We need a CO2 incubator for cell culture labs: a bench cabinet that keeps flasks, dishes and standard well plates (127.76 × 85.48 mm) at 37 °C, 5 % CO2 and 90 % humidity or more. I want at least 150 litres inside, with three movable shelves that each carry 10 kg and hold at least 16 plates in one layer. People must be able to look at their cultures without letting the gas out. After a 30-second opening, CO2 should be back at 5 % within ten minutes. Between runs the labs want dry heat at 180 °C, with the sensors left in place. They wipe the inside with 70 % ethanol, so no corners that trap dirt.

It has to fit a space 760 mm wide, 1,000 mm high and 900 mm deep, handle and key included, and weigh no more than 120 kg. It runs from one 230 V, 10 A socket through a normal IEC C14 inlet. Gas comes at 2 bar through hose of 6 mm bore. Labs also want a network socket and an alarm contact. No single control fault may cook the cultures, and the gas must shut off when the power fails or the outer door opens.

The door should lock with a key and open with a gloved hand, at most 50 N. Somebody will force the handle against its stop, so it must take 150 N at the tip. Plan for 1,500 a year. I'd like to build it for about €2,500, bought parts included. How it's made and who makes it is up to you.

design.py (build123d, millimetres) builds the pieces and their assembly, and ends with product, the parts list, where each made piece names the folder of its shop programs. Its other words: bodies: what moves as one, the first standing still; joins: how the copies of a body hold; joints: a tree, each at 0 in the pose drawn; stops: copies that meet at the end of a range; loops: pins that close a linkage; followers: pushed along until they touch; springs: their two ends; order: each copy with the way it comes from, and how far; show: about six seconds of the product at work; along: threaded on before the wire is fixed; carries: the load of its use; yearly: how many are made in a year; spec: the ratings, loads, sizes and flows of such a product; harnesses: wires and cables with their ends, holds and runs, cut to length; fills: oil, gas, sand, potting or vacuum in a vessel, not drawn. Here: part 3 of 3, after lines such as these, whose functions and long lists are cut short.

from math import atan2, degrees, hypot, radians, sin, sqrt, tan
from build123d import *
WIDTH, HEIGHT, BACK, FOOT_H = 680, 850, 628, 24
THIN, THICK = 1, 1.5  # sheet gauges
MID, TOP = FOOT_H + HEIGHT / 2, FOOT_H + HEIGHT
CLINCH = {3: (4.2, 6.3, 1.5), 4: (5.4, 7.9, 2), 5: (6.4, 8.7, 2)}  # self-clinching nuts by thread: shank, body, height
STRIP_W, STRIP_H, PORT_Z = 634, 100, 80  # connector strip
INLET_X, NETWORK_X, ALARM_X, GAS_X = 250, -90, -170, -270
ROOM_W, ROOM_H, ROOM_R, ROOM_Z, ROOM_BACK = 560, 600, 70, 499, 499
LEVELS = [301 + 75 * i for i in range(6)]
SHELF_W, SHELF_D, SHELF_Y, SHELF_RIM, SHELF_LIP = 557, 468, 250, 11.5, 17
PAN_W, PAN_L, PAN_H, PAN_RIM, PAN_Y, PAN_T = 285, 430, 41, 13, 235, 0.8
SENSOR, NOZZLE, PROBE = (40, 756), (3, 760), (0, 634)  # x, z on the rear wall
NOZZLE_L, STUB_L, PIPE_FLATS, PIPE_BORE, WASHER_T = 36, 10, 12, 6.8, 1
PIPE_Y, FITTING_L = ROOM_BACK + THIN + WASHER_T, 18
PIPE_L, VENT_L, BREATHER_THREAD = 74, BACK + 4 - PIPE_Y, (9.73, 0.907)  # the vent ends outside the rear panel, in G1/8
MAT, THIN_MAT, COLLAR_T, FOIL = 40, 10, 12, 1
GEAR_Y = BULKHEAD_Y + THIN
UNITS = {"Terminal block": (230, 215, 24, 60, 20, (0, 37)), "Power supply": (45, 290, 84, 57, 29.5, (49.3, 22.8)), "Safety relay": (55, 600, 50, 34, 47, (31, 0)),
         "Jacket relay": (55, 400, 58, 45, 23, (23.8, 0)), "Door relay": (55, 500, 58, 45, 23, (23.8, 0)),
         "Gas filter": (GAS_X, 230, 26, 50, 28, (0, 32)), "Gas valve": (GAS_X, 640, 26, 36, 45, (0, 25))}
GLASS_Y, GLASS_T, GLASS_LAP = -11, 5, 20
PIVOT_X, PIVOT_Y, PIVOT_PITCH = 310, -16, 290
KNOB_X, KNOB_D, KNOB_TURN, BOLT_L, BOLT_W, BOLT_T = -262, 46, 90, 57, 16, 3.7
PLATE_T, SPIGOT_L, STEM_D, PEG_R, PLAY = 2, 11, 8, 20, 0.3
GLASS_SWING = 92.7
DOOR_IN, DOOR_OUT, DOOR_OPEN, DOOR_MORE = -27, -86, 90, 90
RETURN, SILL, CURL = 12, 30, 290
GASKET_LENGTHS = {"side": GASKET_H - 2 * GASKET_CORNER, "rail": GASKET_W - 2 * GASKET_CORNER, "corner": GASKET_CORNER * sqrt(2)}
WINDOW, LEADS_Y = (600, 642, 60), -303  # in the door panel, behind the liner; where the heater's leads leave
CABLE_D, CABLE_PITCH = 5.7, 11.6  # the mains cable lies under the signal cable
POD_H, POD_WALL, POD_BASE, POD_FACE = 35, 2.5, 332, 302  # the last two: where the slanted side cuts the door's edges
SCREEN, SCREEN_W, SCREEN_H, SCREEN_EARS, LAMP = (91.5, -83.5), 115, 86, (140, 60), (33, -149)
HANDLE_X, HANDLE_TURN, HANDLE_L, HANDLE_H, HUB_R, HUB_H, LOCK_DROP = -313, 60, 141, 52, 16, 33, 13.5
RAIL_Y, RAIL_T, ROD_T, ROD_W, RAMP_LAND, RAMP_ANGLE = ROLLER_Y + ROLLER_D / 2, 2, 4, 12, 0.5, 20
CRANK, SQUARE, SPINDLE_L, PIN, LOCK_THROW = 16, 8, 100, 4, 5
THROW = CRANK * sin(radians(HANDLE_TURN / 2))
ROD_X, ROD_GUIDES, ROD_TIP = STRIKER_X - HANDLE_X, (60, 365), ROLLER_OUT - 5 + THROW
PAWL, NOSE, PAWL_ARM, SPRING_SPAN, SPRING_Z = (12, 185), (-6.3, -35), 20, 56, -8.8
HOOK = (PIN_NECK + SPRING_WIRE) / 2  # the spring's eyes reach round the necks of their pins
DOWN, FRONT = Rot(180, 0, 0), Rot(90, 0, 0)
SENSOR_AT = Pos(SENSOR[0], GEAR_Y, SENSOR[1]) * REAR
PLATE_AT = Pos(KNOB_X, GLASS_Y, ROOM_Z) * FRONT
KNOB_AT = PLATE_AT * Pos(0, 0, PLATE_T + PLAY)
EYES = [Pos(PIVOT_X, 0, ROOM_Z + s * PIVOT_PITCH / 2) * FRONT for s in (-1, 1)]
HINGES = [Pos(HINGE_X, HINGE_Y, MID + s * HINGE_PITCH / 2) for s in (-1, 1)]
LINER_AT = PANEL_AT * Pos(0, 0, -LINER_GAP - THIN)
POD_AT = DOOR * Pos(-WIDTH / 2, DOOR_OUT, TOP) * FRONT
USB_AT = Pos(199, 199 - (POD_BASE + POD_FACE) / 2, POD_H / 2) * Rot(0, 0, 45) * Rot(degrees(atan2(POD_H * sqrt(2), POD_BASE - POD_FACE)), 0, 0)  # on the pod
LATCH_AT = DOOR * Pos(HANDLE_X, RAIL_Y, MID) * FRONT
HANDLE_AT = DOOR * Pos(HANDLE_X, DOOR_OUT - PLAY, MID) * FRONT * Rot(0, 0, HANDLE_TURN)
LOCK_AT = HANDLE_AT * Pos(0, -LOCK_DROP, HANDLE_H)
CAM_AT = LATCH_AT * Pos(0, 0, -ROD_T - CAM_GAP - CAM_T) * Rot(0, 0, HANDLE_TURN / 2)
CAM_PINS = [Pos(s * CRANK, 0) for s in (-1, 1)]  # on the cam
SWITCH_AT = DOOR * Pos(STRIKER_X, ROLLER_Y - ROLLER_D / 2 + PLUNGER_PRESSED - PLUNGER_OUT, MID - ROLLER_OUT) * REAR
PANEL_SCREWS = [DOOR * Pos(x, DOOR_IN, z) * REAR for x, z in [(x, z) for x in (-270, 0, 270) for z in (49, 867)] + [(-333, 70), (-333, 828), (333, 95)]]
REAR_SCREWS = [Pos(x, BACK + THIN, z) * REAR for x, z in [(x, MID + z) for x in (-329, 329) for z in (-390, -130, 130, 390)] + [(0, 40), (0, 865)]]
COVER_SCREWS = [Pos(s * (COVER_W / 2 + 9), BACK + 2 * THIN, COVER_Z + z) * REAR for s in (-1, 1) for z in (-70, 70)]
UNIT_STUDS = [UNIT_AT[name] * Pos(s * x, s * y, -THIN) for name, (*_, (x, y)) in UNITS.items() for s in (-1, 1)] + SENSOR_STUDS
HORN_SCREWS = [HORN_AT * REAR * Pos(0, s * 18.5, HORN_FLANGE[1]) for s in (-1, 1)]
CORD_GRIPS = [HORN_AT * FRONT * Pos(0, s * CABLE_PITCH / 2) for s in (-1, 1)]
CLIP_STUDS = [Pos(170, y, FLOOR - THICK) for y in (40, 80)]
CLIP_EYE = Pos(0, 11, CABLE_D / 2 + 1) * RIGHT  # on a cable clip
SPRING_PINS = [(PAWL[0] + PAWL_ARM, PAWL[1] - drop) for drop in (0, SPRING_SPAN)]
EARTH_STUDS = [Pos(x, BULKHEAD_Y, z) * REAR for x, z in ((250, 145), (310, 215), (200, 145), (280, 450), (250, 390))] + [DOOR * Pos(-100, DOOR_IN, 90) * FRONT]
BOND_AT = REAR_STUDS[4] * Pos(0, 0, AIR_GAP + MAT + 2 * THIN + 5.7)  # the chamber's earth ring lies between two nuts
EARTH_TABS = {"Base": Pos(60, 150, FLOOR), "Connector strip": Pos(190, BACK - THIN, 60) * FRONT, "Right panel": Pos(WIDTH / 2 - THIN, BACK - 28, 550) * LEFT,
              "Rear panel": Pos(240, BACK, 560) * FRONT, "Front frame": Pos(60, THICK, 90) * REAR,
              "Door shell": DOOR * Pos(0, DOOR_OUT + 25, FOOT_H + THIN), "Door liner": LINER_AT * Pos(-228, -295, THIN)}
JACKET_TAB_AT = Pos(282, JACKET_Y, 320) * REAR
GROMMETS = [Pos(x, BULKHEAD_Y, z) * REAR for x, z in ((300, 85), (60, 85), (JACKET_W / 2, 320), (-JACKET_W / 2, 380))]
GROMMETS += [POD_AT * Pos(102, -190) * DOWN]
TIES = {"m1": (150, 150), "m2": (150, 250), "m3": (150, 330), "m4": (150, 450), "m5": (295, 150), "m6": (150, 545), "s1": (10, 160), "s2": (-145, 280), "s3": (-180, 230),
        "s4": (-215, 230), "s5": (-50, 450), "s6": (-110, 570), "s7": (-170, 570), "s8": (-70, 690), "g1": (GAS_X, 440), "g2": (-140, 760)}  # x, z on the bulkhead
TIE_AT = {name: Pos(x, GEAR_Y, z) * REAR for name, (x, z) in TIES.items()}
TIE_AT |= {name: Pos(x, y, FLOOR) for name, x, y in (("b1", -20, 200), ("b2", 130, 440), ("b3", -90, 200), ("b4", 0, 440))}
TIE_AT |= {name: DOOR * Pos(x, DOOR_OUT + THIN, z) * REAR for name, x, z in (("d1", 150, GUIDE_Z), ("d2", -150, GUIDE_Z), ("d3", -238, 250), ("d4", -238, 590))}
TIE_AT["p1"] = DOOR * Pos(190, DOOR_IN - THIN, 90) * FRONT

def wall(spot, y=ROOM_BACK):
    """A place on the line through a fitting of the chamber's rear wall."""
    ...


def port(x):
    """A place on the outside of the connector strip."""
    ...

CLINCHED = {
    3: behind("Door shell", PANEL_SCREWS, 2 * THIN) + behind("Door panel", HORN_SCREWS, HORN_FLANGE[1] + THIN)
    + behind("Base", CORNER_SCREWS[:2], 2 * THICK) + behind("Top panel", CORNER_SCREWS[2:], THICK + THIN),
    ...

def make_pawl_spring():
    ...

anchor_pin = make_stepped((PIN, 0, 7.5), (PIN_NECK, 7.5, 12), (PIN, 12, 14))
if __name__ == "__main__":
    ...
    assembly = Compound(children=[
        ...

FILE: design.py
        *[LATCH_AT * Pos(*p, z) * DOWN * anchor_pin for p, z in zip(SPRING_PINS, (0, RAIL_T))],  # Anchor pin
        LATCH_AT * Pos(*SPRING_PINS[0], SPRING_Z) * FRONT * Pos(0, 0, -HOOK) * make_pawl_spring(),  # Pawl spring-1
    ])


# ---- The product

def made(material, finish, *names):
    return {name: {"folder": name.lower().replace(" ", "_"), "material": material, "finish": finish} for name in names}


def bought(what, *names, **more):
    return {name: {"bought": what, **more} for name in names}


def thread(d, pitch, z0, z1, male=True):
    return [{"male": male, "d": d, "pitch": pitch, "from": [0, 0, z0], "to": [0, 0, z1]}]


def each(name, last=1, first=1):
    return [f"{name}-{i}" for i in range(first, last + 1)]


def ones(*names):
    return [f"{name}-1" for name in names]


def put(copies, way=None, travel=40, **more):
    step = {"put": [copies] if isinstance(copies, str) else copies, **more}
    return step | ({"from": list(way), "travel": travel} if way else {})


def group(name, *steps):
    return {"group": name, "steps": list(steps)}


def point(place, x=0, y=0, z=0):
    return list((place * Pos(x, y, z)).position)


def toward(place, x, y, z):
    return list((place * Pos(x, y, z)).position - place.position)


PX, NX, PY, NY, PZ, NZ = (1, 0, 0), (-1, 0, 0), (0, 1, 0), (0, -1, 0), (0, 0, 1), (0, 0, -1)
GREY, STEEL, ZINC, BLACK, DARK, WHITE = "#b4b7bb paint", "stainless steel", "zinc steel", "black plastic", "#57585a plastic", "#e9ebf0 rubber"
A2 = {"material": "stainless steel 304", "finish": STEEL}
BOLT = {"material": "bolt steel 23MnB4", "finish": ZINC}
SILICONE = {"material": "silicone", "finish": "#4a4a4c rubber"}
CERAMIC = {"material": "ceramic steatite", "finish": "white plastic"}
LOCK, SWITCH = "pin lock 12 mm, knurled barrel, with key; a quarter turn throws its steel bolt 5 mm", "door switch 30 V 0.1 A with sprung plunger, snap-in"

pieces = {
    **made("steel DC01", GREY, "Base", "Front frame", "Top panel", "Left panel", "Right panel", "Rear panel", "Rear cover", "Connector strip",
           "Door shell", "Door panel", "Latch rail", "Lock plate", "Switch bracket"),
    **made("structural steel S355", GREY, "Frame leaf", "Door leaf"),
    **made("structural steel S355", ZINC, "Cam", "Upper rod", "Lower rod"),
    **made("galvanised steel DX51D", ZINC, "Bulkhead"),
    **made("aluminium 5052-H32", "black paint", "Jacket saddle", "Jacket lid", "Jacket floor"),
    **made("stainless steel 304", STEEL, "Chamber", "Left ledge wall", "Right ledge wall", "Shelf", "Outer pan", "Water bowl", "Hinge pin", "Pawl", "Pawl spring"),
    **made("stainless steel 430", STEEL, "Door liner"),
    **made("stainless steel 316", STEEL, "Nozzle", "Vent", "Feed pipe", "Vent pipe"),
    **made("steel C45", ZINC, "Spindle"),
    **made("steel C45", "blackened steel", "Roller"),
    **made("brass C360", "brass", "Spindle sleeve"),
    **made("zinc", "chrome", "Striker"),
    **made("aluminium A380", GREY, "Hinge eye"),
    **made("ceramic fibre board", "#d8c98a plastic", "Side mat", "Flat mat", "Floor mat", "Front mat", "Rear mat", "Door mat", "Liner mat",
           "Cold spot ring", "Bearer"),
    **made("silicone", WHITE, "Chamber gasket", "Gasket side", "Gasket rail", "Gasket corner", "Port plug"),
    **made("soda-lime glass", "clear", "Glass door"),  # toughened to EN 12150 after drilling, by a glass works
    **made("PPS-GF40", DARK, "Glass hinge", "Latch plate", "Knob"),
    **made("PPS-GF40", "#353637 plastic", "Bolt bracket"),
    **made("PA6-GF30", BLACK, "Handle", "Cable guide", "Cable horn"),
    **made("ABS V0", "#b00d12 plastic", "Control pod"),
    **made("FR4", "green plastic", "Control board"),
    **bought("ISO7045 M4x6", "Hood screw", "Base screw", "Rear screw"),
    **bought("ISO7045 M4x8", "Front screw", **A2),
    **bought("TAPPING 4.2x13", "Pod screw"),
    **bought("TAPPING 3.5x9.5", "Guide screw", "Screen screw", **A2),
    **bought("TAPPING 3.5x13", "Hinge screw", "Knob screw", **A2),
    **bought("truss-head screw M5 x 6, painted", "Dome screw", material="cold-heading steel C10C", finish=GREY, threads=thread(5, 0.8, 0, -6)),
    **bought("ISO10642 M5x10", "Striker screw", **A2),
    **bought("button-head screw ISO 7380 M4 x 8, with locking patch", "Cam screw", **BOLT, threads=thread(4, 0.7, 0, -8)),
    **bought("ISO7045 M3x6", "Board screw", "Panel screw", "Horn screw"),
    **bought("countersunk screw ISO 7046 M3 x 6, painted", "Corner screw", material="cold-heading steel C10C", finish=GREY, threads=thread(3, 0.5, -1.5, -6)),
    **bought("shoulder screw DIN 923 M4 x 5, with locking patch", "Shoulder screw", **BOLT, threads=thread(4, 0.7, 0, -6)),
    **bought("STUD M4x10", "Unit stud", "Earth stud", "Clip stud"),
    **bought("STUD M4x20", "Flange stud", **A2),
    **bought("STUD M4x10", "Liner stud", material="stainless steel 420", finish=STEEL),  # the hardened kind, for stainless sheet
    **bought("ISO4032 M4", "Flange nut", "Liner nut", "Unit nut", "Earth nut", "Clip nut"),
    **bought("ISO4032 M6", "Bulkhead nut", "Bond nut"),
    **bought("DIN137 M4", "Flange washer"),
    **bought("DIN137 M6", "Bulkhead washer"),
    **bought("FOOT 20x4", "Door buffer"),
    **bought("ISO4035 M12x1.5", "Probe nut", "Gas inlet nut"),
    **{f"Clinch nut M{d}": {"bought": f"CLINCH M{d}"} for d in CLINCH},
    **bought("PEEK spacer 8 x 4.3 x 3", "Liner spacer", material="PEEK", finish="#b8a888 plastic"),
    **bought("STANDOFF M3x10", "Standoff"),
    **bought("weld nut DIN 929 M10", "Weld nut", material="cold-heading steel C10C", finish=GREY, threads=thread(10, 1.5, 0, 8, False)),
    **bought("square weld nut DIN 928 M4", "Rail nut", material="cold-heading steel C10C", finish=GREY, threads=thread(4, 0.7, 0, 3.5, False)),
    **bought("weld-on earth tab 6.3 A2", "Earth tab", **A2),
    **bought("weld-on earth tab 6.3 AlMg3", "Jacket earth tab", material="aluminium 5052-H32", finish="aluminium"),
    **bought("flanged weld stud M6 x 75 A2", "Weld stud", **A2, threads=thread(6, 1, 40, 77)),
    **bought("locknut M16 x 1.5 A2", "Spigot nut", **A2, threads=thread(16, 1.5, 0, 5, False)),
    **bought("wide washer ISO 7093 M4 A2", "Knob washer", "Hinge washer", "Cam washer", **A2),
    **bought("nylon washer 5.7 x 12 x 0.8", "Glide washer", material="PA6", finish="white plastic"),
    **bought("toothed lock washer DIN 6798 M4 A2", "Toothed washer", **A2),
    **bought("toothed lock washer DIN 6798 M6 A2", "Bond washer", **A2),
    **bought("centre-grooved pin ISO 8742 4 x 55 A2", "Pivot pin", **A2),
    **bought("grooved pin with neck DIN 1469 4 x 14 A2", "Anchor pin", **A2),
    **bought("ISO2338 4x8", "Cam pin"),
    **bought("ISO2338 2.5x24", "Roller pin"),
    **bought("domed push-on cap for a 6 mm pin", "Hinge cap", **A2),
    **bought("steatite spacer 9 x 4.3 x 8", "Flange spacer", **CERAMIC),
    **bought("steatite spacer 9 x 4.3 x 3", "Flange insulator", **CERAMIC),
    **bought("steatite spacer 12 x 6.4 x 18", "Jacket spacer", **CERAMIC),
    **bought("steatite spacer 12 x 6.4 x 40", "Bulkhead spacer", **CERAMIC),
    **bought("bonded seal M8, self-centring, stainless ring with FKM lip", "Sealing washer", **A2),
    **bought("silicone washer 16 x 23 x 1", "Spigot washer", **SILICONE),
    **bought("silicone shoulder bush 7 x 9 x 5", "Cushion bush", **SILICONE),
    **bought("silicone grommet 30 x 38", "Sensor grommet", **SILICONE),
    **bought("nylon snap-in grommet 13 x 16, for sheet of 1", "Grommet", material="PA6", finish=BLACK),
    **bought("nylon snap-in strain relief bush for cable of 5.7, hole 9", "Cord grip", material="PA6", finish=BLACK),
    **bought("nylon P-clip for cable of 5.7", "Cable clip", material="PA6", finish=BLACK),
    **bought("self-adhesive oblong pad 23 x 9 x 1.5", "Frame pad", material="TPU", finish="#9a9a9e plastic"),
    **bought("ORING 16x1.5", "Spigot O-ring", material="rubber FKM"),
    **bought("ORING 8x1.5", "Stem O-ring", material="rubber FKM"),
    **bought("samarium-cobalt disc magnet 13 x 4", "Magnet", material="magnet SmCo", finish="black paint", grams=4.4),
    **bought("levelling foot 55 mm, M10", "Foot", finish="black rubber", grams=75, threads=thread(10, 1.5, 0, 16)),
    **bought("self-adhesive cable tie mount 19 x 19", "Tie mount", material="PA6", finish="white plastic"),
    **bought("foil heater 230 V 1100 W, self-adhesive, with Pt1000 and 240 C thermal fuse", "Jacket heater", finish="aluminium", grams=700, flexible=True),
    **bought("foil heater 230 V 270 W, two thirds of it in a rim band 30 wide, self-adhesive, with Pt1000 and 240 C thermal fuse", "Door heater", finish="aluminium", grams=240),
    **bought("infrared CO2 sensor 0-20 %, for 180 C, 12 V 2 W, serial", "CO2 sensor", finish=STEEL, grams=280),
    **bought("double Pt1000 temperature sensor, M12 x 1.5, with seal", "Temperature probe", material="stainless steel 316", finish="#555658 paint", grams=60, threads=thread(12, 1.5, 0, -12)),
    **bought("power relay 230 V 16 A, normally open, 12 V coil 2 W, flanged", "Safety relay", finish=BLACK, grams=90),  # the limiter on the board drops it
    **bought("solid-state relay 230 V 10 A, 3-32 V input", "Jacket relay", "Door relay", finish=BLACK, grams=90),
    **bought("encapsulated class II power supply 230 V to 12 V 25 W", "Power supply", finish="white plastic", grams=190),
    **bought("push-in terminal block 400 V 16 A, 7 ways, jumpers across 1-3 and 5-6", "Terminal block", finish="grey plastic", grams=40),
    **bought("solenoid valve 2/2, normally shut, 12 V 2 W, push-in ports 6 mm", "Gas valve", finish=BLACK, grams=110),
    **bought("gas filter 0.2 um with holder, push-in ports 6 mm", "Gas filter", finish="white plastic", grams=30),
    **bought("sintered stainless breather G1/8", "Vent filter", **A2, grams=9, threads=thread(*BREATHER_THREAD, 0, -6)),
    **bought("stainless push-in fitting M5 for 6 mm hose, with FKM seals", "Hose fitting", **A2, grams=9, threads=thread(5, 0.8, 0, -5)),
    **bought("bulkhead elbow M12 x 1.5 with barb for 6 mm hose outside, push-in port inside", "Gas inlet", **A2, grams=45, threads=thread(12, 1.5, -1, 9)),
    **bought("mains inlet IEC C14 230 V 10 A with switch and two fuses, snap-in", "Mains inlet", material="PA6 V0", finish=BLACK, grams=45),
    **bought("serial Ethernet module RJ45 12 V 1 W, snap-in", "Network module", material="PA6", finish=BLACK, grams=20),
    **bought("alarm socket, 3 poles, snap-in", "Alarm socket", material="PA6", finish="green plastic", grams=8),
    **bought("touch display module 5.7 inch, 12 V 4 W, serial, USB host, LED output", "Touchscreen", finish="#cfe4ec plastic", grams=260),
    **bought("USB-A panel socket with cover flap and lead, snap-in", "USB socket", material="PA6", finish="#9c0a0f plastic", grams=12),
    **bought("LED 3", "Pilot lamp"),
    **bought(SWITCH, "Door switch", "Switch plunger", material="PA6", finish="#9a9a9e plastic"),
    **bought(LOCK, "Lock barrel", "Lock plug", "Lock bolt", "Key", material="brass C360", finish="chrome"),
}
for kind in GASKET_LENGTHS:
    pieces[f"Gasket {kind}"]["tube"] = 16  # a hollow section 16 wide, which squashes as a hose does
pieces["Latch plate"]["threads"] = thread(16, 1.5, -GLASS_T, -SPIGOT_L)
pieces["Nozzle"]["threads"] = pieces["Vent"]["threads"] = thread(8, 1.25, -2.5, -STUB_L)
pieces["Feed pipe"]["threads"] = thread(8, 1.25, 0, STUB_L, False) + thread(5, 0.8, PIPE_L, PIPE_L - 7, False)
pieces["Vent pipe"]["threads"] = thread(8, 1.25, 0, STUB_L, False) + thread(*BREATHER_THREAD, VENT_L, VENT_L - 7, False)

TIE = {name: f"Tie mount-{i}" for i, name in enumerate(TIE_AT, 1)}
DOOR_TIES, BASE_TIES = ([copy for name, copy in TIE.items() if name[0] == letter] for letter in "db")

WALL_TIES = [TIE[name] for name in TIES]
TAB = {host: f"Earth tab-{i}" for i, host in enumerate(EARTH_TABS, 1)}
NUTS = [(f"Clinch nut M{d}-{i}", host, place) for d, nuts in CLINCHED.items() for i, (host, place) in enumerate(nuts, 1)]
GASKETS = each("Gasket side", 2) + each("Gasket rail", 2)

bodies = {
    "cabinet": ["Base-1"],  # with the strikers' rollers, which turn freely on their pins
    "door": ones("Door shell", "Door panel", "Door liner", "Door heater", "Door mat", "Liner mat", "Control pod", "Touchscreen", "Pilot lamp", "USB socket",
                 "Latch rail", "Lock plate", "Switch bracket", "Door switch", "Cable horn", "Pawl spring")
    + GASKETS + each("Gasket corner", 4) + each("Door leaf", 2) + each("Panel screw", len(PANEL_SCREWS)) + each("Clinch nut M3", len(PANEL_SCREWS + HORN_SCREWS))
    + each("Hinge pin", 2) + each("Hinge cap", 2)  # they float in both leaves, and are counted with the door
    + each("Liner stud", 16) + each("Liner spacer", 16) + each("Liner nut", 16) + each("Pod screw", 3) + each("Screen screw", 4)
    + each("Shoulder screw", 5) + each("Glide washer", 5) + each("Rail nut", 5) + each("Horn screw", 2) + each("Cord grip", 2) + DOOR_TIES
    + [TAB["Door shell"], TAB["Door liner"], TIE["p1"], "Grommet-5", "Anchor pin-2", "Earth stud-6", "Toothed washer-6", "Earth nut-6"],
    "handle": ones("Handle", "Spindle", "Spindle sleeve", "Cam", "Cam washer", "Cam screw", "Lock barrel") + each("Cam pin", 2),
    "lock": ["Lock plug-1"], "key": ["Key-1"], "upper rod": ["Upper rod-1"], "lower rod": ["Lower rod-1"], "pawl": ["Pawl-1", "Anchor pin-1"],
    "bolt": ["Lock bolt-1"], "plunger": ["Switch plunger-1"],
    "glass": ones("Glass door", "Port plug", "Latch plate", "Spigot washer", "Spigot nut", "Spigot O-ring", "Stem O-ring")
    + each("Glass hinge", 2) + each("Cushion bush", 4) + each("Hinge washer", 4) + each("Hinge screw", 4),
    "knob": ones("Knob", "Magnet", "Knob washer", "Knob screw"),
    **{f"shelf {i}": [f"Shelf-{i}"] for i in (1, 2, 3)}, "pan": ones("Outer pan", "Water bowl"),
}

joins = [[copy, host, how] for copies, host, how in (
    (each("Weld nut", 4), "Base-1", "weld"), (each("Rail nut", 5), "Latch rail-1", "weld"),  # projection welds
    (each("Weld stud", 6), "Chamber-1", "weld"), *[([tab], f"{host}-1", "weld") for host, tab in TAB.items()],  # stud welds
    (ones("Left ledge wall", "Right ledge wall"), "Chamber-1", "weld"),  # laser butt welds, polished flush
    (each("Frame leaf", 2), "Front frame-1", "weld"),  # spot welds, as are the next three
    (ones("Left panel", "Right panel"), "Top panel-1", "weld"),
    (ones("Jacket lid", "Jacket floor", "Jacket earth tab"), "Jacket saddle-1", "weld"),
    (each("Door leaf", 2) + ones("Latch rail", "Lock plate", "Switch bracket"), "Door shell-1", "weld"),
    *[([nut], f"{host}-1", "press") for nut, host, _ in NUTS],  # self-clinching, as are the studs and standoffs
    (each("Flange stud", 12), "Front frame-1", "press"), (each("Clip stud", 2), "Base-1", "press"),
    (each("Standoff", 6) + each("Earth stud", 5) + each("Unit stud", len(UNIT_STUDS)), "Bulkhead-1", "press"),
    (["Earth stud-6"], "Door panel-1", "press"), (each("Liner stud", 16), "Door liner-1", "press"),
    (each("Cam pin", 2), "Cam-1", "press"), (["Anchor pin-1"], "Pawl-1", "press"), (["Anchor pin-2"], "Latch rail-1", "press"),
    (["Lock barrel-1"], "Handle-1", "press"), (["Handle-1"], "Spindle-1", "overmould"),
    (["Port plug-1"], "Glass door-1", "press"),
    (ones("Mains inlet", "Network module", "Alarm socket"), "Connector strip-1", "snap"),
    (["Door switch-1"], "Switch bracket-1", "snap"), (["USB socket-1"], "Control pod-1", "snap"),
    (each("Grommet", 4), "Bulkhead-1", "snap"), (["Grommet-5"], "Door shell-1", "snap"), (each("Cord grip", 2), "Door panel-1", "snap"),
    (["Jacket heater-1", "Rear mat-1"], "Jacket saddle-1", "glue"),  # the heaters carry a silicone adhesive; the mats are held by aluminium tape
    (each("Side mat", 2) + ones("Flat mat", "Floor mat"), "Jacket heater-1", "glue"),
    (["Front mat-1"], "Chamber-1", "glue"), (["Cold spot ring-1"], "Jacket floor-1", "glue"), (["Liner mat-1"], "Door heater-1", "glue"),
    (["Door heater-1"], "Door liner-1", "glue"), (DOOR_TIES + ["Door mat-1"], "Door shell-1", "glue"),
    (WALL_TIES, "Bulkhead-1", "glue"), (BASE_TIES + each("Bearer", 2), "Base-1", "glue"), ([TIE["p1"]], "Door panel-1", "glue"),
    (["Frame pad-1"], "Front frame-1", "glue"), (each("Door buffer", 2), "Right panel-1", "glue"),
    (["Pilot lamp-1"], "Control pod-1", "glue"), (["Magnet-1"], "Knob-1", "glue"),  # silicone adhesive for 250 C
    (["Water bowl-1"], "Outer pan-1", "weld"),  # a laser seam round its floor, as the empty bowl would float
) for copy in copies] + [[f"{a}-{i}", f"{b}-{i}", how] for i in (1, 2) for a, b, how in (
    ("Roller pin", "Striker", "press"), ("Pivot pin", "Hinge eye", "press"), ("Hinge cap", "Hinge pin", "press"))]
joins += [[f"Gasket corner-{i}", f"Gasket {kind}-{j}", "glue"]  # the liner clamps the ring's foot; its mitres are vulcanised
          for kind, mates in (("rail", (1, 1, 2, 2)), ("side", (2, 1, 1, 2))) for i, j in enumerate(mates, 1)]

LATCHED, BOTH_OPEN = {"door": -DOOR_OPEN, "handle": -HANDLE_TURN}, {"knob": -KNOB_TURN, "glass": 90}
joints = [
    {"name": "door", "type": "hinge", "on": "cabinet", "moves": "door", "at": point(HINGES[0]), "axis": PZ, "range": [-DOOR_OPEN, DOOR_MORE],
     "holds_by": "hand"},  # it has no stay, and swings round until it lies on its buffers
    {"name": "handle", "type": "hinge", "on": "door", "moves": "handle", "at": point(LATCH_AT), "axis": PX, "range": [-HANDLE_TURN, 0],
     "after": {"door": -DOOR_OPEN}, "holds_by": ["Pawl-1", "Upper rod-1"]},  # a detent holds both ends; handle and lock also turn with the door open
    {"name": "upper rod", "type": "slide", "on": "door", "moves": "upper rod", "at": point(LATCH_AT, ROD_X, ROD_GUIDES[0]), "axis": PZ, "range": [0, 2 * THROW]},
    {"name": "lower rod", "type": "slide", "on": "door", "moves": "lower rod", "at": point(LATCH_AT, ROD_X, -ROD_GUIDES[0]), "axis": NZ, "range": [0, 2 * THROW]},
    {"name": "pawl", "type": "hinge", "on": "door", "moves": "pawl", "at": point(LATCH_AT, *PAWL), "axis": PX, "range": [-2, 10]},
    {"name": "lock", "type": "hinge", "on": "handle", "moves": "lock", "at": point(LOCK_AT), "axis": PX, "range": [-90, 0],
     "after": LATCHED, "holds_by": ["Lock plug-1", "Lock barrel-1"]},
    {"name": "key", "type": "slide", "on": "lock", "moves": "key", "at": point(LOCK_AT), "axis": PX, "range": [0, 25], "loose": True},
    {"name": "bolt", "type": "slide", "on": "handle", "moves": "bolt", "at": point(LOCK_AT, z=-40), "axis": NX, "range": [0, LOCK_THROW],
     "after": LATCHED | {"lock": -90}, "holds_by": ["Lock bolt-1", "Lock barrel-1"]},  # the lock's own cam throws it while the key turns
    {"name": "plunger", "type": "slide", "on": "door", "moves": "plunger", "at": point(SWITCH_AT), "axis": PX, "range": [0, 8]},
    {"name": "knob", "type": "hinge", "on": "glass", "moves": "knob", "at": point(PLATE_AT), "axis": NY, "range": [-KNOB_TURN, 0], "holds_by": ["Stem O-ring-1", "Knob-1"]},
    {"name": "glass", "type": "hinge", "on": "cabinet", "moves": "glass", "at": point(EYES[0], z=-PIVOT_Y), "axis": PZ, "range": [0, GLASS_SWING],
     "after": {"knob": -KNOB_TURN}, "holds_by": "hand"},  # as far as the outer door stands; on its magnet it also swings with that door
    *[{"name": f"shelf {i}", "type": "slide", "on": "cabinet", "moves": f"shelf {i}", "at": [0, SHELF_Y, z], "axis": NY, "range": [0, 500],
       "comes_out": True, "after": BOTH_OPEN} for i, z in enumerate(LEVELS[::2], 1)],
    {"name": "pan", "type": "slide", "on": "cabinet", "moves": "pan", "at": [0, PAN_Y, ROOM_Z - ROOM_H / 2], "axis": NY, "range": [0, ROOM_BACK + WIDTH],
     "loose": True, "after": BOTH_OPEN},  # it has no track, and is lifted and carried out past the doors
]


def fitted(name):
    """A sheet piece with its self-clinching nuts and its earth tab."""
    parts = [(nut, place) for nut, host, place in NUTS if host == name] + ([(TAB[name], EARTH_TABS[name])] if name in TAB else [])
    return [put(f"{name}-1"), *[put(copy, toward(place, 0, 0, 1), 20) for copy, place in parts]]


order = [
    *fitted("Base"), put(each("Weld nut", 4), PZ), put(each("Foot", 4) + each("Clip stud", 2), NZ), put(BASE_TIES, PZ),
    *[group(f"striker {i}", put(f"Striker-{i}"), put(f"Roller-{i}", NY), put(f"Roller pin-{i}", NX)) for i in (1, 2)],
    group("frame", *fitted("Front frame"), put(each("Frame leaf", 2), PY, 60), put(each("Flange stud", 12) + ["Frame pad-1"], NY),
          put(each("Flange spacer", 12), PY), put("@striker 1", NY), put("@striker 2", NY), put(each("Striker screw", 4), NY)),
    put("@frame", NY, 60), put(each("Dome screw", 2) + each("Corner screw", 2), NY),
    group("chamber", put("Chamber-1"), put("Left ledge wall-1", NX), put("Right ledge wall-1", PX), put(each("Weld stud", 6), PY),
          put(each("Sealing washer", 2) + ["Sensor grommet-1"], NY, 520), put(ones("Nozzle", "Vent", "Temperature probe"), NY, 600),
          put(each("Sealing washer", 4, 3), PY, 90), put(ones("Feed pipe", "Vent pipe", "Probe nut"), PY, 90), put(each("Jacket spacer", 6), PY, 90)),
    put("@chamber", PY, 640), *[put(each(name, 12), PY, 640) for name in ("Flange insulator", "Flange washer", "Flange nut")], put("Front mat-1", PY, 640),
    put("Chamber gasket-1", in_place="opened"),  # it is pushed over the frame's edge from the front, and pulls off for cleaning
    group("jacket", put("Jacket saddle-1"), put("Jacket floor-1", NZ), put("Jacket lid-1", PZ), put("Jacket earth tab-1", PY), put("Cold spot ring-1", NY, 300),
          put("Jacket heater-1", PY, 520),  # a flat foil that is wrapped round the jacket
          put("Floor mat-1", NZ)),
    put("@jacket", PY, 640), put(each("Bearer", 2), PY, 480), put(each("Bulkhead spacer", 6), PY, 120), put("Rear mat-1", PY, 120),
    group("bulkhead", *fitted("Bulkhead"), put(each("Standoff", 6) + each("Earth stud", 5) + each("Unit stud", len(UNIT_STUDS)), NY), put(each("Grommet", 4) + WALL_TIES, PY)),
    put("@bulkhead", PY, 120), put(each("Bulkhead washer", 6), PY, 80), put(each("Bulkhead nut", 6), PY, 80), put(each("Base screw", 3), NZ),
    put(ones(*UNITS, "CO2 sensor", "Control board"), PY, 160), put(each("Unit nut", len(UNIT_STUDS)) + each("Board screw", 6) + ["Hose fitting-1"], PY, 100),
    group("strip", *fitted("Connector strip"), put(ones("Mains inlet", "Network module", "Alarm socket"), PY), put("Gas inlet-1", NY, 60), put("Gas inlet nut-1", PY)),
    put("@strip", PY, 60), put(each("Base screw", 6, 4), NZ),
    *[group(f"hinge {i}", put(f"Glass hinge-{i}"), put(f"Hinge eye-{i}", PY), put(f"Pivot pin-{i}", PZ, 60)) for i in (1, 2)],
    group("glass", put("Glass door-1"), put("@hinge 1", NY), put("@hinge 2", NY), put(ones("Latch plate", "Port plug"), NY),
          put(each("Cushion bush", 4) + ["Spigot O-ring-1"], PY), put(each("Hinge washer", 4) + ["Spigot washer-1"], PY), put(each("Hinge screw", 4) + ["Spigot nut-1"], PY),
          put("Knob-1", NY), put("Magnet-1", NY), put("Stem O-ring-1", PY), put("Knob washer-1", PY), put("Knob screw-1", PY)),
    group("pans", put("Outer pan-1"), put("Water bowl-1", PZ, 50)), put("@pans", NY, 520), put(each("Shelf", 3), NY, 540),
    put("@glass", NY, 60), put("Bolt bracket-1", path=[[0, 0, -3], [0, -30, 0]]), put(each("Front screw", 5), NY),
    group("handle", put("Spindle-1"), put("Handle-1", PX), put(ones("Lock barrel", "Lock plug", "Lock bolt"), PX, 70)),
    group("cam", put("Cam-1"), put(each("Cam pin", 2), NX)),
    group("rail", put("Latch rail-1"), put(each("Rail nut", 5), PX, 60)),
    group("pod", put("Control pod-1"), put(ones("Touchscreen", "Pilot lamp"), NX), put(each("Screen screw", 4), NX), put("USB socket-1", toward(POD_AT * USB_AT, 0, 0, 1))),
    group("liner", *fitted("Door liner"), put(each("Liner stud", 16), NX), put(each("Liner spacer", 16) + ["Door heater-1"], PX), put("Liner mat-1", PX)),
    group("panel", *fitted("Door panel"), put("Earth stud-6", NX), put(GASKETS, NX), put(each("Gasket corner", 4), NX), put("@liner", NX, 60),
          put("Cable horn-1", NX), put(each("Horn screw", 2), NX), put(each("Liner nut", 16) + each("Cord grip", 2) + [TIE["p1"]], PX),
          put("Toothed washer-6", PX), put("Earth nut-6", PX)),
    group("door", *fitted("Door shell"), *[put(f"Door leaf-{i}", path=[[0, -RETURN, 0], [0, 0, rise], [-80, 0, 0]]) for i, rise in ((1, 35), (2, -15))],
          put("Switch bracket-1", path=[[0, 15, 35], [-80, 0, 0]]),
          *[put(part, path=[[0, 15, 0], [-80, 0, 0]]) for part in ("Lock plate-1", "@rail")], put(ones("Door switch", "Switch plunger"), NX, 60),
          put(DOOR_TIES + ["Anchor pin-2"], NX, 80), put("Grommet-5", NX), put("@pod", PX), put(each("Pod screw", 3), NX, 80),
          put(ones("Upper rod", "Lower rod"), NX), put("Pawl-1", NX), put(each("Glide washer", 5), NX),
          put(each("Shoulder screw", 5) + ["Anchor pin-1"], NX), put("Pawl spring-1", NX), put("@handle", PX, 70), put("Spindle sleeve-1", NX, 80),
          put("@cam", NX), put("Cam washer-1", NX), put("Cam screw-1", NX),
          put("Door mat-1", NX, 80), put("@panel", NX, 60), put(each("Panel screw", len(PANEL_SCREWS)), NX)),
    put("@door", PX, 80), put(each("Hinge pin", 2), path=[[0, 0, 45], [120, 120, 0]]), put(each("Hinge cap", 2), NZ, 10),
    put("Cable guide-1", path=[[0, -5, 0], [-90, 0, 0]]), put(each("Guide screw", 2), PY), put(each("Cable clip", 2), PZ, 20), put(each("Clip nut", 2), PZ, 20),
    put(each("Toothed washer", 5) + ["Bond washer-1"], PY, 100), put(each("Earth nut", 5) + ["Bond nut-1"], PY, 100),
    put("Side mat-1", NX, 60), put("Side mat-2", PX, 60), put("Flat mat-1", PZ, 80),
    group("left", *fitted("Left panel")), group("right", *fitted("Right panel")), group("hood", *fitted("Top panel"), put("@left", NX), put("@right", PX)),
    put("@hood", PY, 680), put(each("Hood screw", 6), NZ), put(each("Dome screw", 4, 3) + each("Corner screw", 4, 3), NY), put(each("Door buffer", 2), PX),
    group("back", *fitted("Rear panel")), put("@back", PY), put(ones("Rear cover", "Vent filter"), PY),
    put(each("Rear screw", len(REAR_SCREWS + COVER_SCREWS)), PY), put("Key-1", PX),
]


def plug(ref):
    return {"board": "Control board-1", "ref": ref, "keyed": "colour and label"}


def end(copy, by, at, out, row=PZ, **more):
    return {"on": copy, "by": by, "at": list(at), "out": list(out), "row": list(row), **more}


def unit_end(name, by, out, along=0, **more):
    """Terminals in that side of a unit on the bulkhead."""
    x, z, w, h, depth, _ = UNITS[name]
    return end(f"{name}-1", by, (x + out[0] * w / 2, GEAR_Y + depth / 2, z + out[2] * h / 2 + along), out, PZ if out[0] else PX, **more)


def earth(i, out, **more):
    stud = EARTH_STUDS[i - 1]
    return end(f"Earth stud-{i}", "ring M4", point(stud, z=THIN), out, toward(stud, 0, 0, 1), **more)


def tab(host):
    place = EARTH_TABS[host]
    return end(TAB[host], "spade 6.3", point(place, z=10), toward(place, 0, 0, 1), toward(place, 1, 0, 0))


def bond(name, stud, **tabs):
    """An earth wire of this length from a stud to each tab."""
    return {"name": name, "after": WIRED, "ends": {"stud": stud} | {key: far for key, (far, _) in tabs.items()},
            "runs": [["stud", length, key] for key, (_, length) in tabs.items()], "wires": [["PE", "stud.1", f"{key}.1", EARTH] for key in tabs]}


def ties(**ways):
    return {name: {"tie": TIE[name], "at": point(TIE_AT[name], z=8.5), "along": list(way)} for name, way in ways.items()}


def through(grommet):
    return [point(GROMMETS[grommet - 1], z=z) for z in (-10, 10)]


def signals(a, b, *nets, size="AWG24", amps=0.02):
    """The first two wires carry the amps."""
    return [[net, f"{a}.{i}", f"{b}.{i}", f"{size} {colour}", amps if i < 3 else 0.02]
            for i, (net, colour) in enumerate(zip(nets, ("red", "black", "white", "grey")), 1)]


def sleeved(*via):
    return {"via": list(via), "cover": "grey sleeve"}


def lead(name, ref, far, holds, way, *nets, **more):
    return {"name": name, "after": WIRED, "ends": {"board": plug(ref), "far": far}, "holds": holds,
            "runs": [sleeved("board", *way, "far")], "wires": signals("board", "far", *nets, **more)}


def hose(name, a, b, holds, way, kind="PU"):
    return {"name": name, "after": WIRED, "ends": {"a": a, "b": b}, "holds": holds, "runs": [["a", *way, "b"]],
            "cables": [{"kind": f"{kind} hose 6x4", "d": 6, "from": "a", "to": "b"}]}


def over_hinge(i):
    """Holds and run of a sheathed cable, from its grip in the door through horn and guide to its clip on the base; a loop there takes up the swing."""
    grip, clip = CORD_GRIPS[i - 1], CLIP_STUDS[i - 1] * Pos(0, 0, THICK) * CLIP_EYE
    y, z = clip.position.Y, grip.position.Z
    holds = {"grip": {"by": f"Cord grip-{i}", "at": point(grip), "along": PX}, "clip": {"by": f"Cable clip-{i}", "at": point(clip), "along": PX} | HUNG}
    return holds, ["grip", (320, 345)[i - 1], [319, -38, z], [310, -8, z], [295, y + 15, z - 20], [230, y + 15, 45], "clip", (50, 53)[i - 1], "plug"]


def inline(i, by, out, mates):
    """Half of a plug pair on the base, where door and cabinet part."""
    return end("Base-1", by, point(CLIP_STUDS[i - 1], -60, 11, 9), out, PY, mates=mates)


WIRED, HUNG = "Base screw-6", {"after": "Cable clip-2"}
THREADED = HUNG | {"fitted_in_place": True}
HEATING = (("H2", "black"), ("N", "blue"), ("PE", "green-yellow"))
DOOR_CORES = list(enumerate(zip(("+12V", "GND", "SCREEN_TX", "SCREEN_RX", "PT4", "GND", "DOOR", "GND"),
                                ("screen.1", "screen.2", "screen.3", "screen.4", "sensor.1", "sensor.2", "switch.1", "switch.2"),
                                ("red", "black", "white", "grey", "violet", "brown", "orange", "pink"), (0.35, 0.35, *[0.02] * 6)), 1))
LIVE, NEUTRAL, SWITCHED, EARTH = (f"0.75 mm2 silicone {colour}" for colour in ("brown", "blue", "black", "green-yellow"))
SOCKET_Y, SCREEN_AT = BACK - 26, POD_AT * Pos(*SCREEN, POD_H - POD_WALL - 13.2)
harnesses = [
    {"name": "Mains", "after": WIRED,
     "ends": {"inlet": end("Mains inlet-1", "spade 4.8", (INLET_X - 10, SOCKET_Y, PORT_Z), NY, pitch=10), "block": unit_end("Terminal block", "ferrule", NX, pitch=6),
              "supply": unit_end("Power supply", "ferrule", PX, pitch=8), "safety": unit_end("Safety relay", "spade 6.3", PX, pitch=12),
              "jacket": unit_end("Jacket relay", "ferrule", PX, pitch=20), "door": unit_end("Door relay", "ferrule", PX, pitch=20)},
     "holds": ties(m1=PZ, m2=PZ, m3=PZ, m4=PZ, m6=PZ),
     "runs": [["inlet", 140, "m1", 105, "block"], ["block", 100, "m2", 90, "m3", 125, "m4", 90, "door"], ["m2", 90, "supply"], ["m4", 100, "m6", 85, "safety"], ["m3", 110, "jacket"]],
     "wires": [["L", "inlet.1", "block.1", LIVE, 6.1], ["N", "inlet.2", "block.5", NEUTRAL, 6.1], ["L", "block.2", "supply.1", LIVE, 0.2],
               ["N", "block.6", "supply.2", NEUTRAL, 0.2], ["L", "block.3", "safety.1", LIVE, 6], ["L1", "safety.2", "jacket.1", LIVE, 6],
               ["L1", "jacket.1", "door.1", LIVE, 1.2], ["H1", "jacket.2", "block.7", SWITCHED, 4.8], ["H2", "door.2", "block.4", SWITCHED, 1.2]]},
    {"name": "Earth", "after": WIRED, "ends": {"inlet": end("Mains inlet-1", "spade 4.8", (INLET_X + 8, SOCKET_Y, PORT_Z), NY), "stud": earth(1, NZ)},
     "runs": [["inlet", 70, "stud"]], "wires": [["PE", "inlet.1", "stud.1", EARTH]]},
    bond("Strip earth", earth(3, NZ), strip=(tab("Connector strip"), 100)),
    bond("Hood earth", earth(4, PZ), hood=(tab("Right panel") | {"after": "Hood screw-6"}, 120), back=(tab("Rear panel"), 160)),
    {"name": "Jacket heater", "after": WIRED,
     "ends": {"heater": end("Jacket heater-1", "lead", point(GROMMETS[2], -FOIL / 2, 0, -MAT), PY, pitch=3), "block": unit_end("Terminal block", "ferrule", PX, 15, pitch=6)},  # ways 6 and 7
     "runs": [["heater", 165, *through(3), "block"]],
     "wires": [["N", "heater.1", "block.1", "0.75 mm2 PTFE blue", 4.8], ["H1", "heater.2", "block.2", "0.75 mm2 PTFE black", 4.8]]},
    bond("Chamber earth", earth(5, PZ), chamber=(end("Weld stud-5", "ring M6", point(BOND_AT), NZ, PY), 105)),
    {"name": "Jacket earth", "after": "Bulkhead spacer-6",
     "ends": {"jacket": end("Jacket earth tab-1", "spade 6.3", point(JACKET_TAB_AT, z=10), PY, PX), "stud": earth(5, NZ, after=WIRED)},
     "runs": [["jacket", 115, *through(3), "stud"]], "wires": [["PE", "jacket.1", "stud.1", "0.75 mm2 PTFE green-yellow"]]},
    {"name": "Door heating", "after": "Cord grip-2",
     "ends": {"heater": end("Door heater-1", "lead", point(LINER_AT, 20, LEADS_Y, THIN + FOIL / 2), (0.3, 0, -0.95), PY, pitch=3),
              "stud": earth(6, PY), "shell": tab("Door shell"), "liner": tab("Door liner"),
              "strip": {"body": "door", "by": "strip", "at": point(TIE_AT["p1"], -50, 0, 8.5), "along": NY, "row": PZ, "pitch": 1},
              "plug": inline(1, "Mini-Fit 3", PX, "Door mains.plug") | THREADED},
     "holds": ties(p1=PY) | over_hinge(1)[0],
     "runs": [["heater", 185, point(LINER_AT, 20, -320, 10), point(LINER_AT, 40, -360, 12), "strip"], ["stud", 260, "strip"], ["shell", 130, "stud"], ["liner", 270, "stud"], ["strip", 50.5, "p1", 142, *over_hinge(1)[1]]],
     "cables": [{"kind": "3x0.75 silicone cable", "d": CABLE_D, "from": "plug", "to": "strip", "cores": [[net, str(i), str(i), colour, 1.2] for i, (net, colour) in enumerate(HEATING, 1)]}],
     "wires": [["H2", "strip.1", "heater.1", "0.75 mm2 PTFE black", 1.2], ["N", "strip.2", "heater.2", "0.75 mm2 PTFE blue", 1.2],
               ["PE", "strip.3", "stud.1", EARTH], ["PE", "stud.1", "shell.1", EARTH], ["PE", "stud.1", "liner.1", "0.75 mm2 PTFE green-yellow"]]},
    {"name": "Door signals", "after": "Door mat-1",
     "ends": {"screen": end("Touchscreen-1", "JST PH 4", point(SCREEN_AT, 10, -50), NZ, PY, keyed="colour and label"),
              "sensor": end("Door heater-1", "lead", point(LINER_AT, -20, LEADS_Y, THIN + FOIL / 2), (0.3, 0, -0.95), PY, pitch=2),
              "switch": end("Door switch-1", "spade 2.8", point(SWITCH_AT, -10, 0, -14), PY, PX, pitch=8),
              "strip": {"body": "door", "by": "strip", "at": point(TIE_AT["d1"], 60, 0, 8.5), "along": NY, "row": PZ, "pitch": 1},
              "plug": inline(2, "Micro-Fit 2x4", PX, "Door link.plug") | THREADED},
     "holds": ties(d1=PY, d2=PY, d3=PZ, d4=PZ) | over_hinge(2)[0],
     "runs": [sleeved("screen", 170, *through(5), "d4", 355, "d3", 180, "d2", 250, "strip"), ["sensor", 175, point(LINER_AT, -20, -320, 12), point(LINER_AT, 0, -360, 16), "strip"], ["switch", 170, "d2"], ["strip", 61, "d1", 195, *over_hinge(2)[1]]],
     "cables": [{"kind": "8x0.14 cable", "d": CABLE_D, "from": "plug", "to": "strip", "cores": [[net, str(i), str(i), colour, amps] for i, (net, _, colour, amps) in DOOR_CORES]}],
     "wires": [[net, f"strip.{i}", far, f"AWG26 PTFE {colour}", amps] for i, (net, far, colour, amps) in DOOR_CORES]},
    {"name": "Door mains", "after": WIRED,
     "ends": {"plug": inline(1, "Mini-Fit 3", NX, "Door heating.plug"), "frame": tab("Front frame"), "base": tab("Base"),
              "earth": earth(2, NZ), "block": unit_end("Terminal block", "ferrule", PX, 3, pitch=6)},  # ways 4 and 5
     "holds": ties(b1=PY, b2=PY, m5=PZ),
     "runs": [sleeved("plug", 220, "b1", 305, "b2", 320, *through(1), "m5"), ["frame", 215, "b1"], ["base", 125, "b1"], ["m5", 95, "block"], ["m5", 60, "earth"]],
     "wires": [["H2", "block.1", "plug.1", SWITCHED, 1.2], ["N", "block.2", "plug.2", NEUTRAL, 1.2],
               ["PE", "earth.1", "plug.3", EARTH], ["PE", "earth.1", "frame.1", EARTH], ["PE", "frame.1", "base.1", EARTH]]},
    {"name": "Door link", "after": WIRED, "ends": {"plug": inline(2, "Micro-Fit 2x4", NX, "Door signals.plug"), "board": plug("J6")},
     "holds": ties(b3=PY, b4=PY, s1=PX, s2=PZ), "runs": [sleeved("plug", 255, "b3", 270, "b4", 270, *through(2), "s1", 225, "s2", 100, "board")],
     "wires": [[net, f"board.{i}", f"plug.{i}", f"AWG24 {colour}", amps] for i, (net, _, colour, amps) in DOOR_CORES]},
    {"name": "Pilot lamp", "after": "USB socket-1",
     "ends": {"screen": end("Touchscreen-1", "JST PH 2", point(SCREEN_AT, -20, -50), NZ, PY),
              "lamp": end("Pilot lamp-1", "solder", point(POD_AT, *LAMP, POD_H - POD_WALL - 5), NX, PY, pitch=2.54)},
     "runs": [["screen", 55, "lamp"]], "wires": signals("screen", "lamp", "LAMP", "GND", size="AWG28")},
    {"name": "USB", "after": "USB socket-1",
     "ends": {"screen": end("Touchscreen-1", "JST PH 4", point(SCREEN_AT, 64, 42), PY),
              "socket": end("USB socket-1", "lead", point(POD_AT * USB_AT, 9, 0, -10), toward(POD_AT * USB_AT, 1, 0, 0), PX, pitch=1.5)},
     "runs": [["screen", 95, "socket"]], "wires": signals("screen", "socket", "VBUS", "GND", "D-", "D+", size="AWG28", amps=0.5)},
    {"name": "Relay drive", "after": WIRED,
     "ends": {"board": plug("J2"), "jacket": unit_end("Jacket relay", "ferrule", NX, pitch=20), "door": unit_end("Door relay", "ferrule", NX, pitch=20),
              "safety": unit_end("Safety relay", "spade 2.8", NX, pitch=12)},
     "holds": ties(s5=PX), "runs": [["board", 90, "s5", 95, "jacket"], ["s5", 95, "door"], ["s5", 190, "safety"]],
     "wires": [*signals("board", "jacket", "+12V", "HEAT1"), ["+12V", "board.3", "door.1", "AWG24 red", 0.02], ["HEAT2", "board.4", "door.2", "AWG24 grey", 0.02],
               ["RELAY_12V", "board.5", "safety.1", "AWG24 red", 0.16], ["SAFE", "board.6", "safety.2", "AWG24 white", 0.16]]},
    lead("Jacket sensor", "J7", end("Jacket heater-1", "lead", point(GROMMETS[3], FOIL / 2, 0, -MAT), PY, pitch=2), {}, [150, *through(4)[::-1]], "PT3", "GND", size="AWG24 PTFE"),
    lead("Supply", "J1", unit_end("Power supply", "ferrule", NX, pitch=8), {}, [180], "VIN", "GND", amps=1.1),
    lead("Probe", "J3", end("Temperature probe-1", "lead", point(wall(PROBE), z=-76), PY, pitch=1.6), ties(s6=PZ), [115, "s6", 155], "PT1", "GND", "PT2", "GND"),
    lead("CO2 sensor", "J4", end("CO2 sensor-1", "lead", point(SENSOR_AT, 0, -22, 25), NZ, PX, pitch=1.6), ties(s7=PZ, s8=PX), [115, "s7", 180, "s8", 140],
         "+12V", "GND", "CO2_TX", "CO2_RX", amps=0.2),
    lead("Valve", "J5", unit_end("Gas valve", "lead", PX, pitch=3), {}, [215], "+12V", "VALVE", amps=0.2),
    lead("Network", "J8", end("Network module-1", "JST XH 4", (NETWORK_X, SOCKET_Y, PORT_Z), NY, PX), ties(s3=PZ), [160, "s3", 215],
         "+12V", "GND", "NET_TX", "NET_RX", amps=0.1),
    lead("Alarm", "J9", end("Alarm socket-1", "JST XH 3", (ALARM_X, SOCKET_Y, PORT_Z), NY, PX), ties(s4=PZ), [160, "s4", 185],
         "ALARM_COM", "ALARM_NC", "ALARM_NO"),
    hose("Inlet hose", end("Gas inlet-1", "fitting", point(port(GAS_X), 0, 8.5, -22), PZ, PX), unit_end("Gas filter", "fitting", NZ), {}, [130]),
    hose("Filter hose", unit_end("Gas filter", "fitting", PZ), unit_end("Gas valve", "fitting", NZ), ties(g1=PZ), [195, "g1", 190]),
    hose("Nozzle hose", unit_end("Gas valve", "fitting", PZ), end("Hose fitting-1", "fitting", point(wall(NOZZLE, PIPE_Y + PIPE_L + FITTING_L)), PY), ties(g2=PX), [190, "g2", 180], "PTFE"),
]


def act(name, joint, grip, at, by, *curve, source="worked"):
    return {"act": name, "joint": joint, "from": curve[0][0], "to": curve[-1][0], "grip": grip, "at": at, "hold": "Base-1", "by": by,
            "curve": [list(step) for step in curve], "source": source}


acts = [
    act("turn the key", "lock", "Key-1", point(LOCK_AT, z=16), ["the bought lock's tumblers"], (-90, 100), (-80, 50), (0, 50), source="guessed"),
    act("unlatch the door", "handle", "Handle-1", point(HANDLE_AT, 0, -110, HANDLE_H), ["Pawl spring-1", ["Pawl-1", "Upper rod-1"], "the gasket's push on the rods"],
        (-HANDLE_TURN, 9), (-46, 9.5), (-40, 7), (-31, 6), (-25, -1), (0, -1)),
    act("door", "door", "Handle-1", point(HANDLE_AT, 0, -70, HUB_H), ["the gasket's cling", "the cable's bend"], (-DOOR_OPEN, 15), (-87, 3), (0, 2), source="guessed"),
    act("turn the glass door's knob", "knob", "Knob-1", point(KNOB_AT, 0, 15, 12), [["Stem O-ring-1", "Knob-1"], ["Knob-1", "Bolt bracket-1"], "the gasket's push on the bolt"],
        (0, 800), (-15, 600), (-40, 40), (-KNOB_TURN, 40)),
    act("swing the glass door", "glass", "Knob-1", point(KNOB_AT, z=12), [["Glass door-1", "Chamber gasket-1"], "the gasket's cling"], (0, 6), (3, 1), (90, 1), source="guessed"),
    act("drawer", "shelf 2", "Shelf-2", [0, SHELF_Y - SHELF_D / 2, LEVELS[2] - 10], [["Shelf-2", "Left ledge wall-1"], ["Shelf-2", "Right ledge wall-1"]], (0, 12), (5, 9), (250, 9)),
    act("draw out the water pan", "pan", "Outer pan-1", [0, PAN_Y - PAN_L / 2 + 5, ROOM_Z - ROOM_H / 2 + PAN_H], [["Outer pan-1", "Chamber-1"]], (0, 7), (5, 5), (450, 5)),
]

product = {
    "name": "CO2 cell culture incubator, 170 L", "yearly": 1500,
    "pieces": pieces, "bodies": bodies, "joins": joins, "joints": joints, "order": order, "harnesses": harnesses,
    "stops": [{"joint": "door", "at": DOOR_MORE, "between": ["Door shell-1", "Door buffer-1"]},
              *[{"joint": "handle", "at": at, "between": ["Cam-1", "Latch rail-1"]} for at in (0, -HANDLE_TURN)],
              *[{"joint": "knob", "at": at, "between": ["Knob-1", "Latch plate-1"]} for at in (0, -KNOB_TURN)],
              {"joint": "glass", "at": 0, "between": ["Glass door-1", "Chamber gasket-1"]},
              {"joint": "glass", "at": GLASS_SWING, "between": ["Knob-1", "Door liner-1"]}],
    "loops": [{"between": ["upper rod", "handle"], "type": "slot", "at": point(CAM_AT * CAM_PINS[0], z=6), "axis": PX, "along": PY},
              {"between": ["lower rod", "handle"], "type": "slot", "at": point(CAM_AT * CAM_PINS[1], z=6), "axis": PX, "along": PY}],
    "followers": [{"joint": "pawl", "between": ["Pawl-1", "Upper rod-1"], "toward": -1},
                  {"joint": "plunger", "between": ["Switch plunger-1", "Roller-1"], "toward": -1}],
    "springs": [{"copy": "Pawl spring-1", "from": ["pawl", point(LATCH_AT * Pos(*SPRING_PINS[0]), 0, HOOK, SPRING_Z)],
                 "to": ["door", point(LATCH_AT * Pos(*SPRING_PINS[1]), 0, -HOOK, SPRING_Z)]}],
    "show": [{"move": move, "seconds": seconds} for move, seconds in (
        ({"knob": -KNOB_TURN}, 0.5), ({"glass": 90}, 1), ({"shelf 2": 250}, 0.8), ({"shelf 2": 0}, 0.7), ({"glass": 0}, 1), ({"knob": 0}, 0.5),
        ({"door": -DOOR_OPEN}, 1.2), ({"handle": -HANDLE_TURN}, 0.5))] + [{"light": True, "seconds": 0.6}],
    "carries": [{"on": [shelf], "newtons": 100} for shelf in each("Shelf", 3)],
    "fills": [{"in": "Outer pan-1", "of": "water", "litres": 1.5}],
    "spec": {
        "grams": 96000,
        "volts": 230, "watts": 1400, "size": [None, None, TOP], "hot": {"Jacket heater-1": 200, "Door heater-1": 195},
        "wetted": ones("Chamber", "Left ledge wall", "Right ledge wall", "Shelf", "Outer pan", "Water bowl", "Glass door", "Chamber gasket",
                       "Nozzle", "Vent", "Temperature probe", "Sensor grommet", "Port plug", "Cushion bush", "Latch plate"),
        "meets": ["water", "ethanol"], "range_c": [18, 180],
        "flows": [{"of": "CO2", "bar": 2, "in": point(wall(NOZZLE), z=-PIPE_L), "out": point(wall(NOZZLE), z=NOZZLE_L), "bore": 0.8}],
        "work": [{"drive": "handle", "by": "hand", "out": "upper rod", "travel": 2 * THROW, "newtons": 40}],
        "loads": [{"joint": "handle", "newtons": 150}],
        "acts": acts},
}
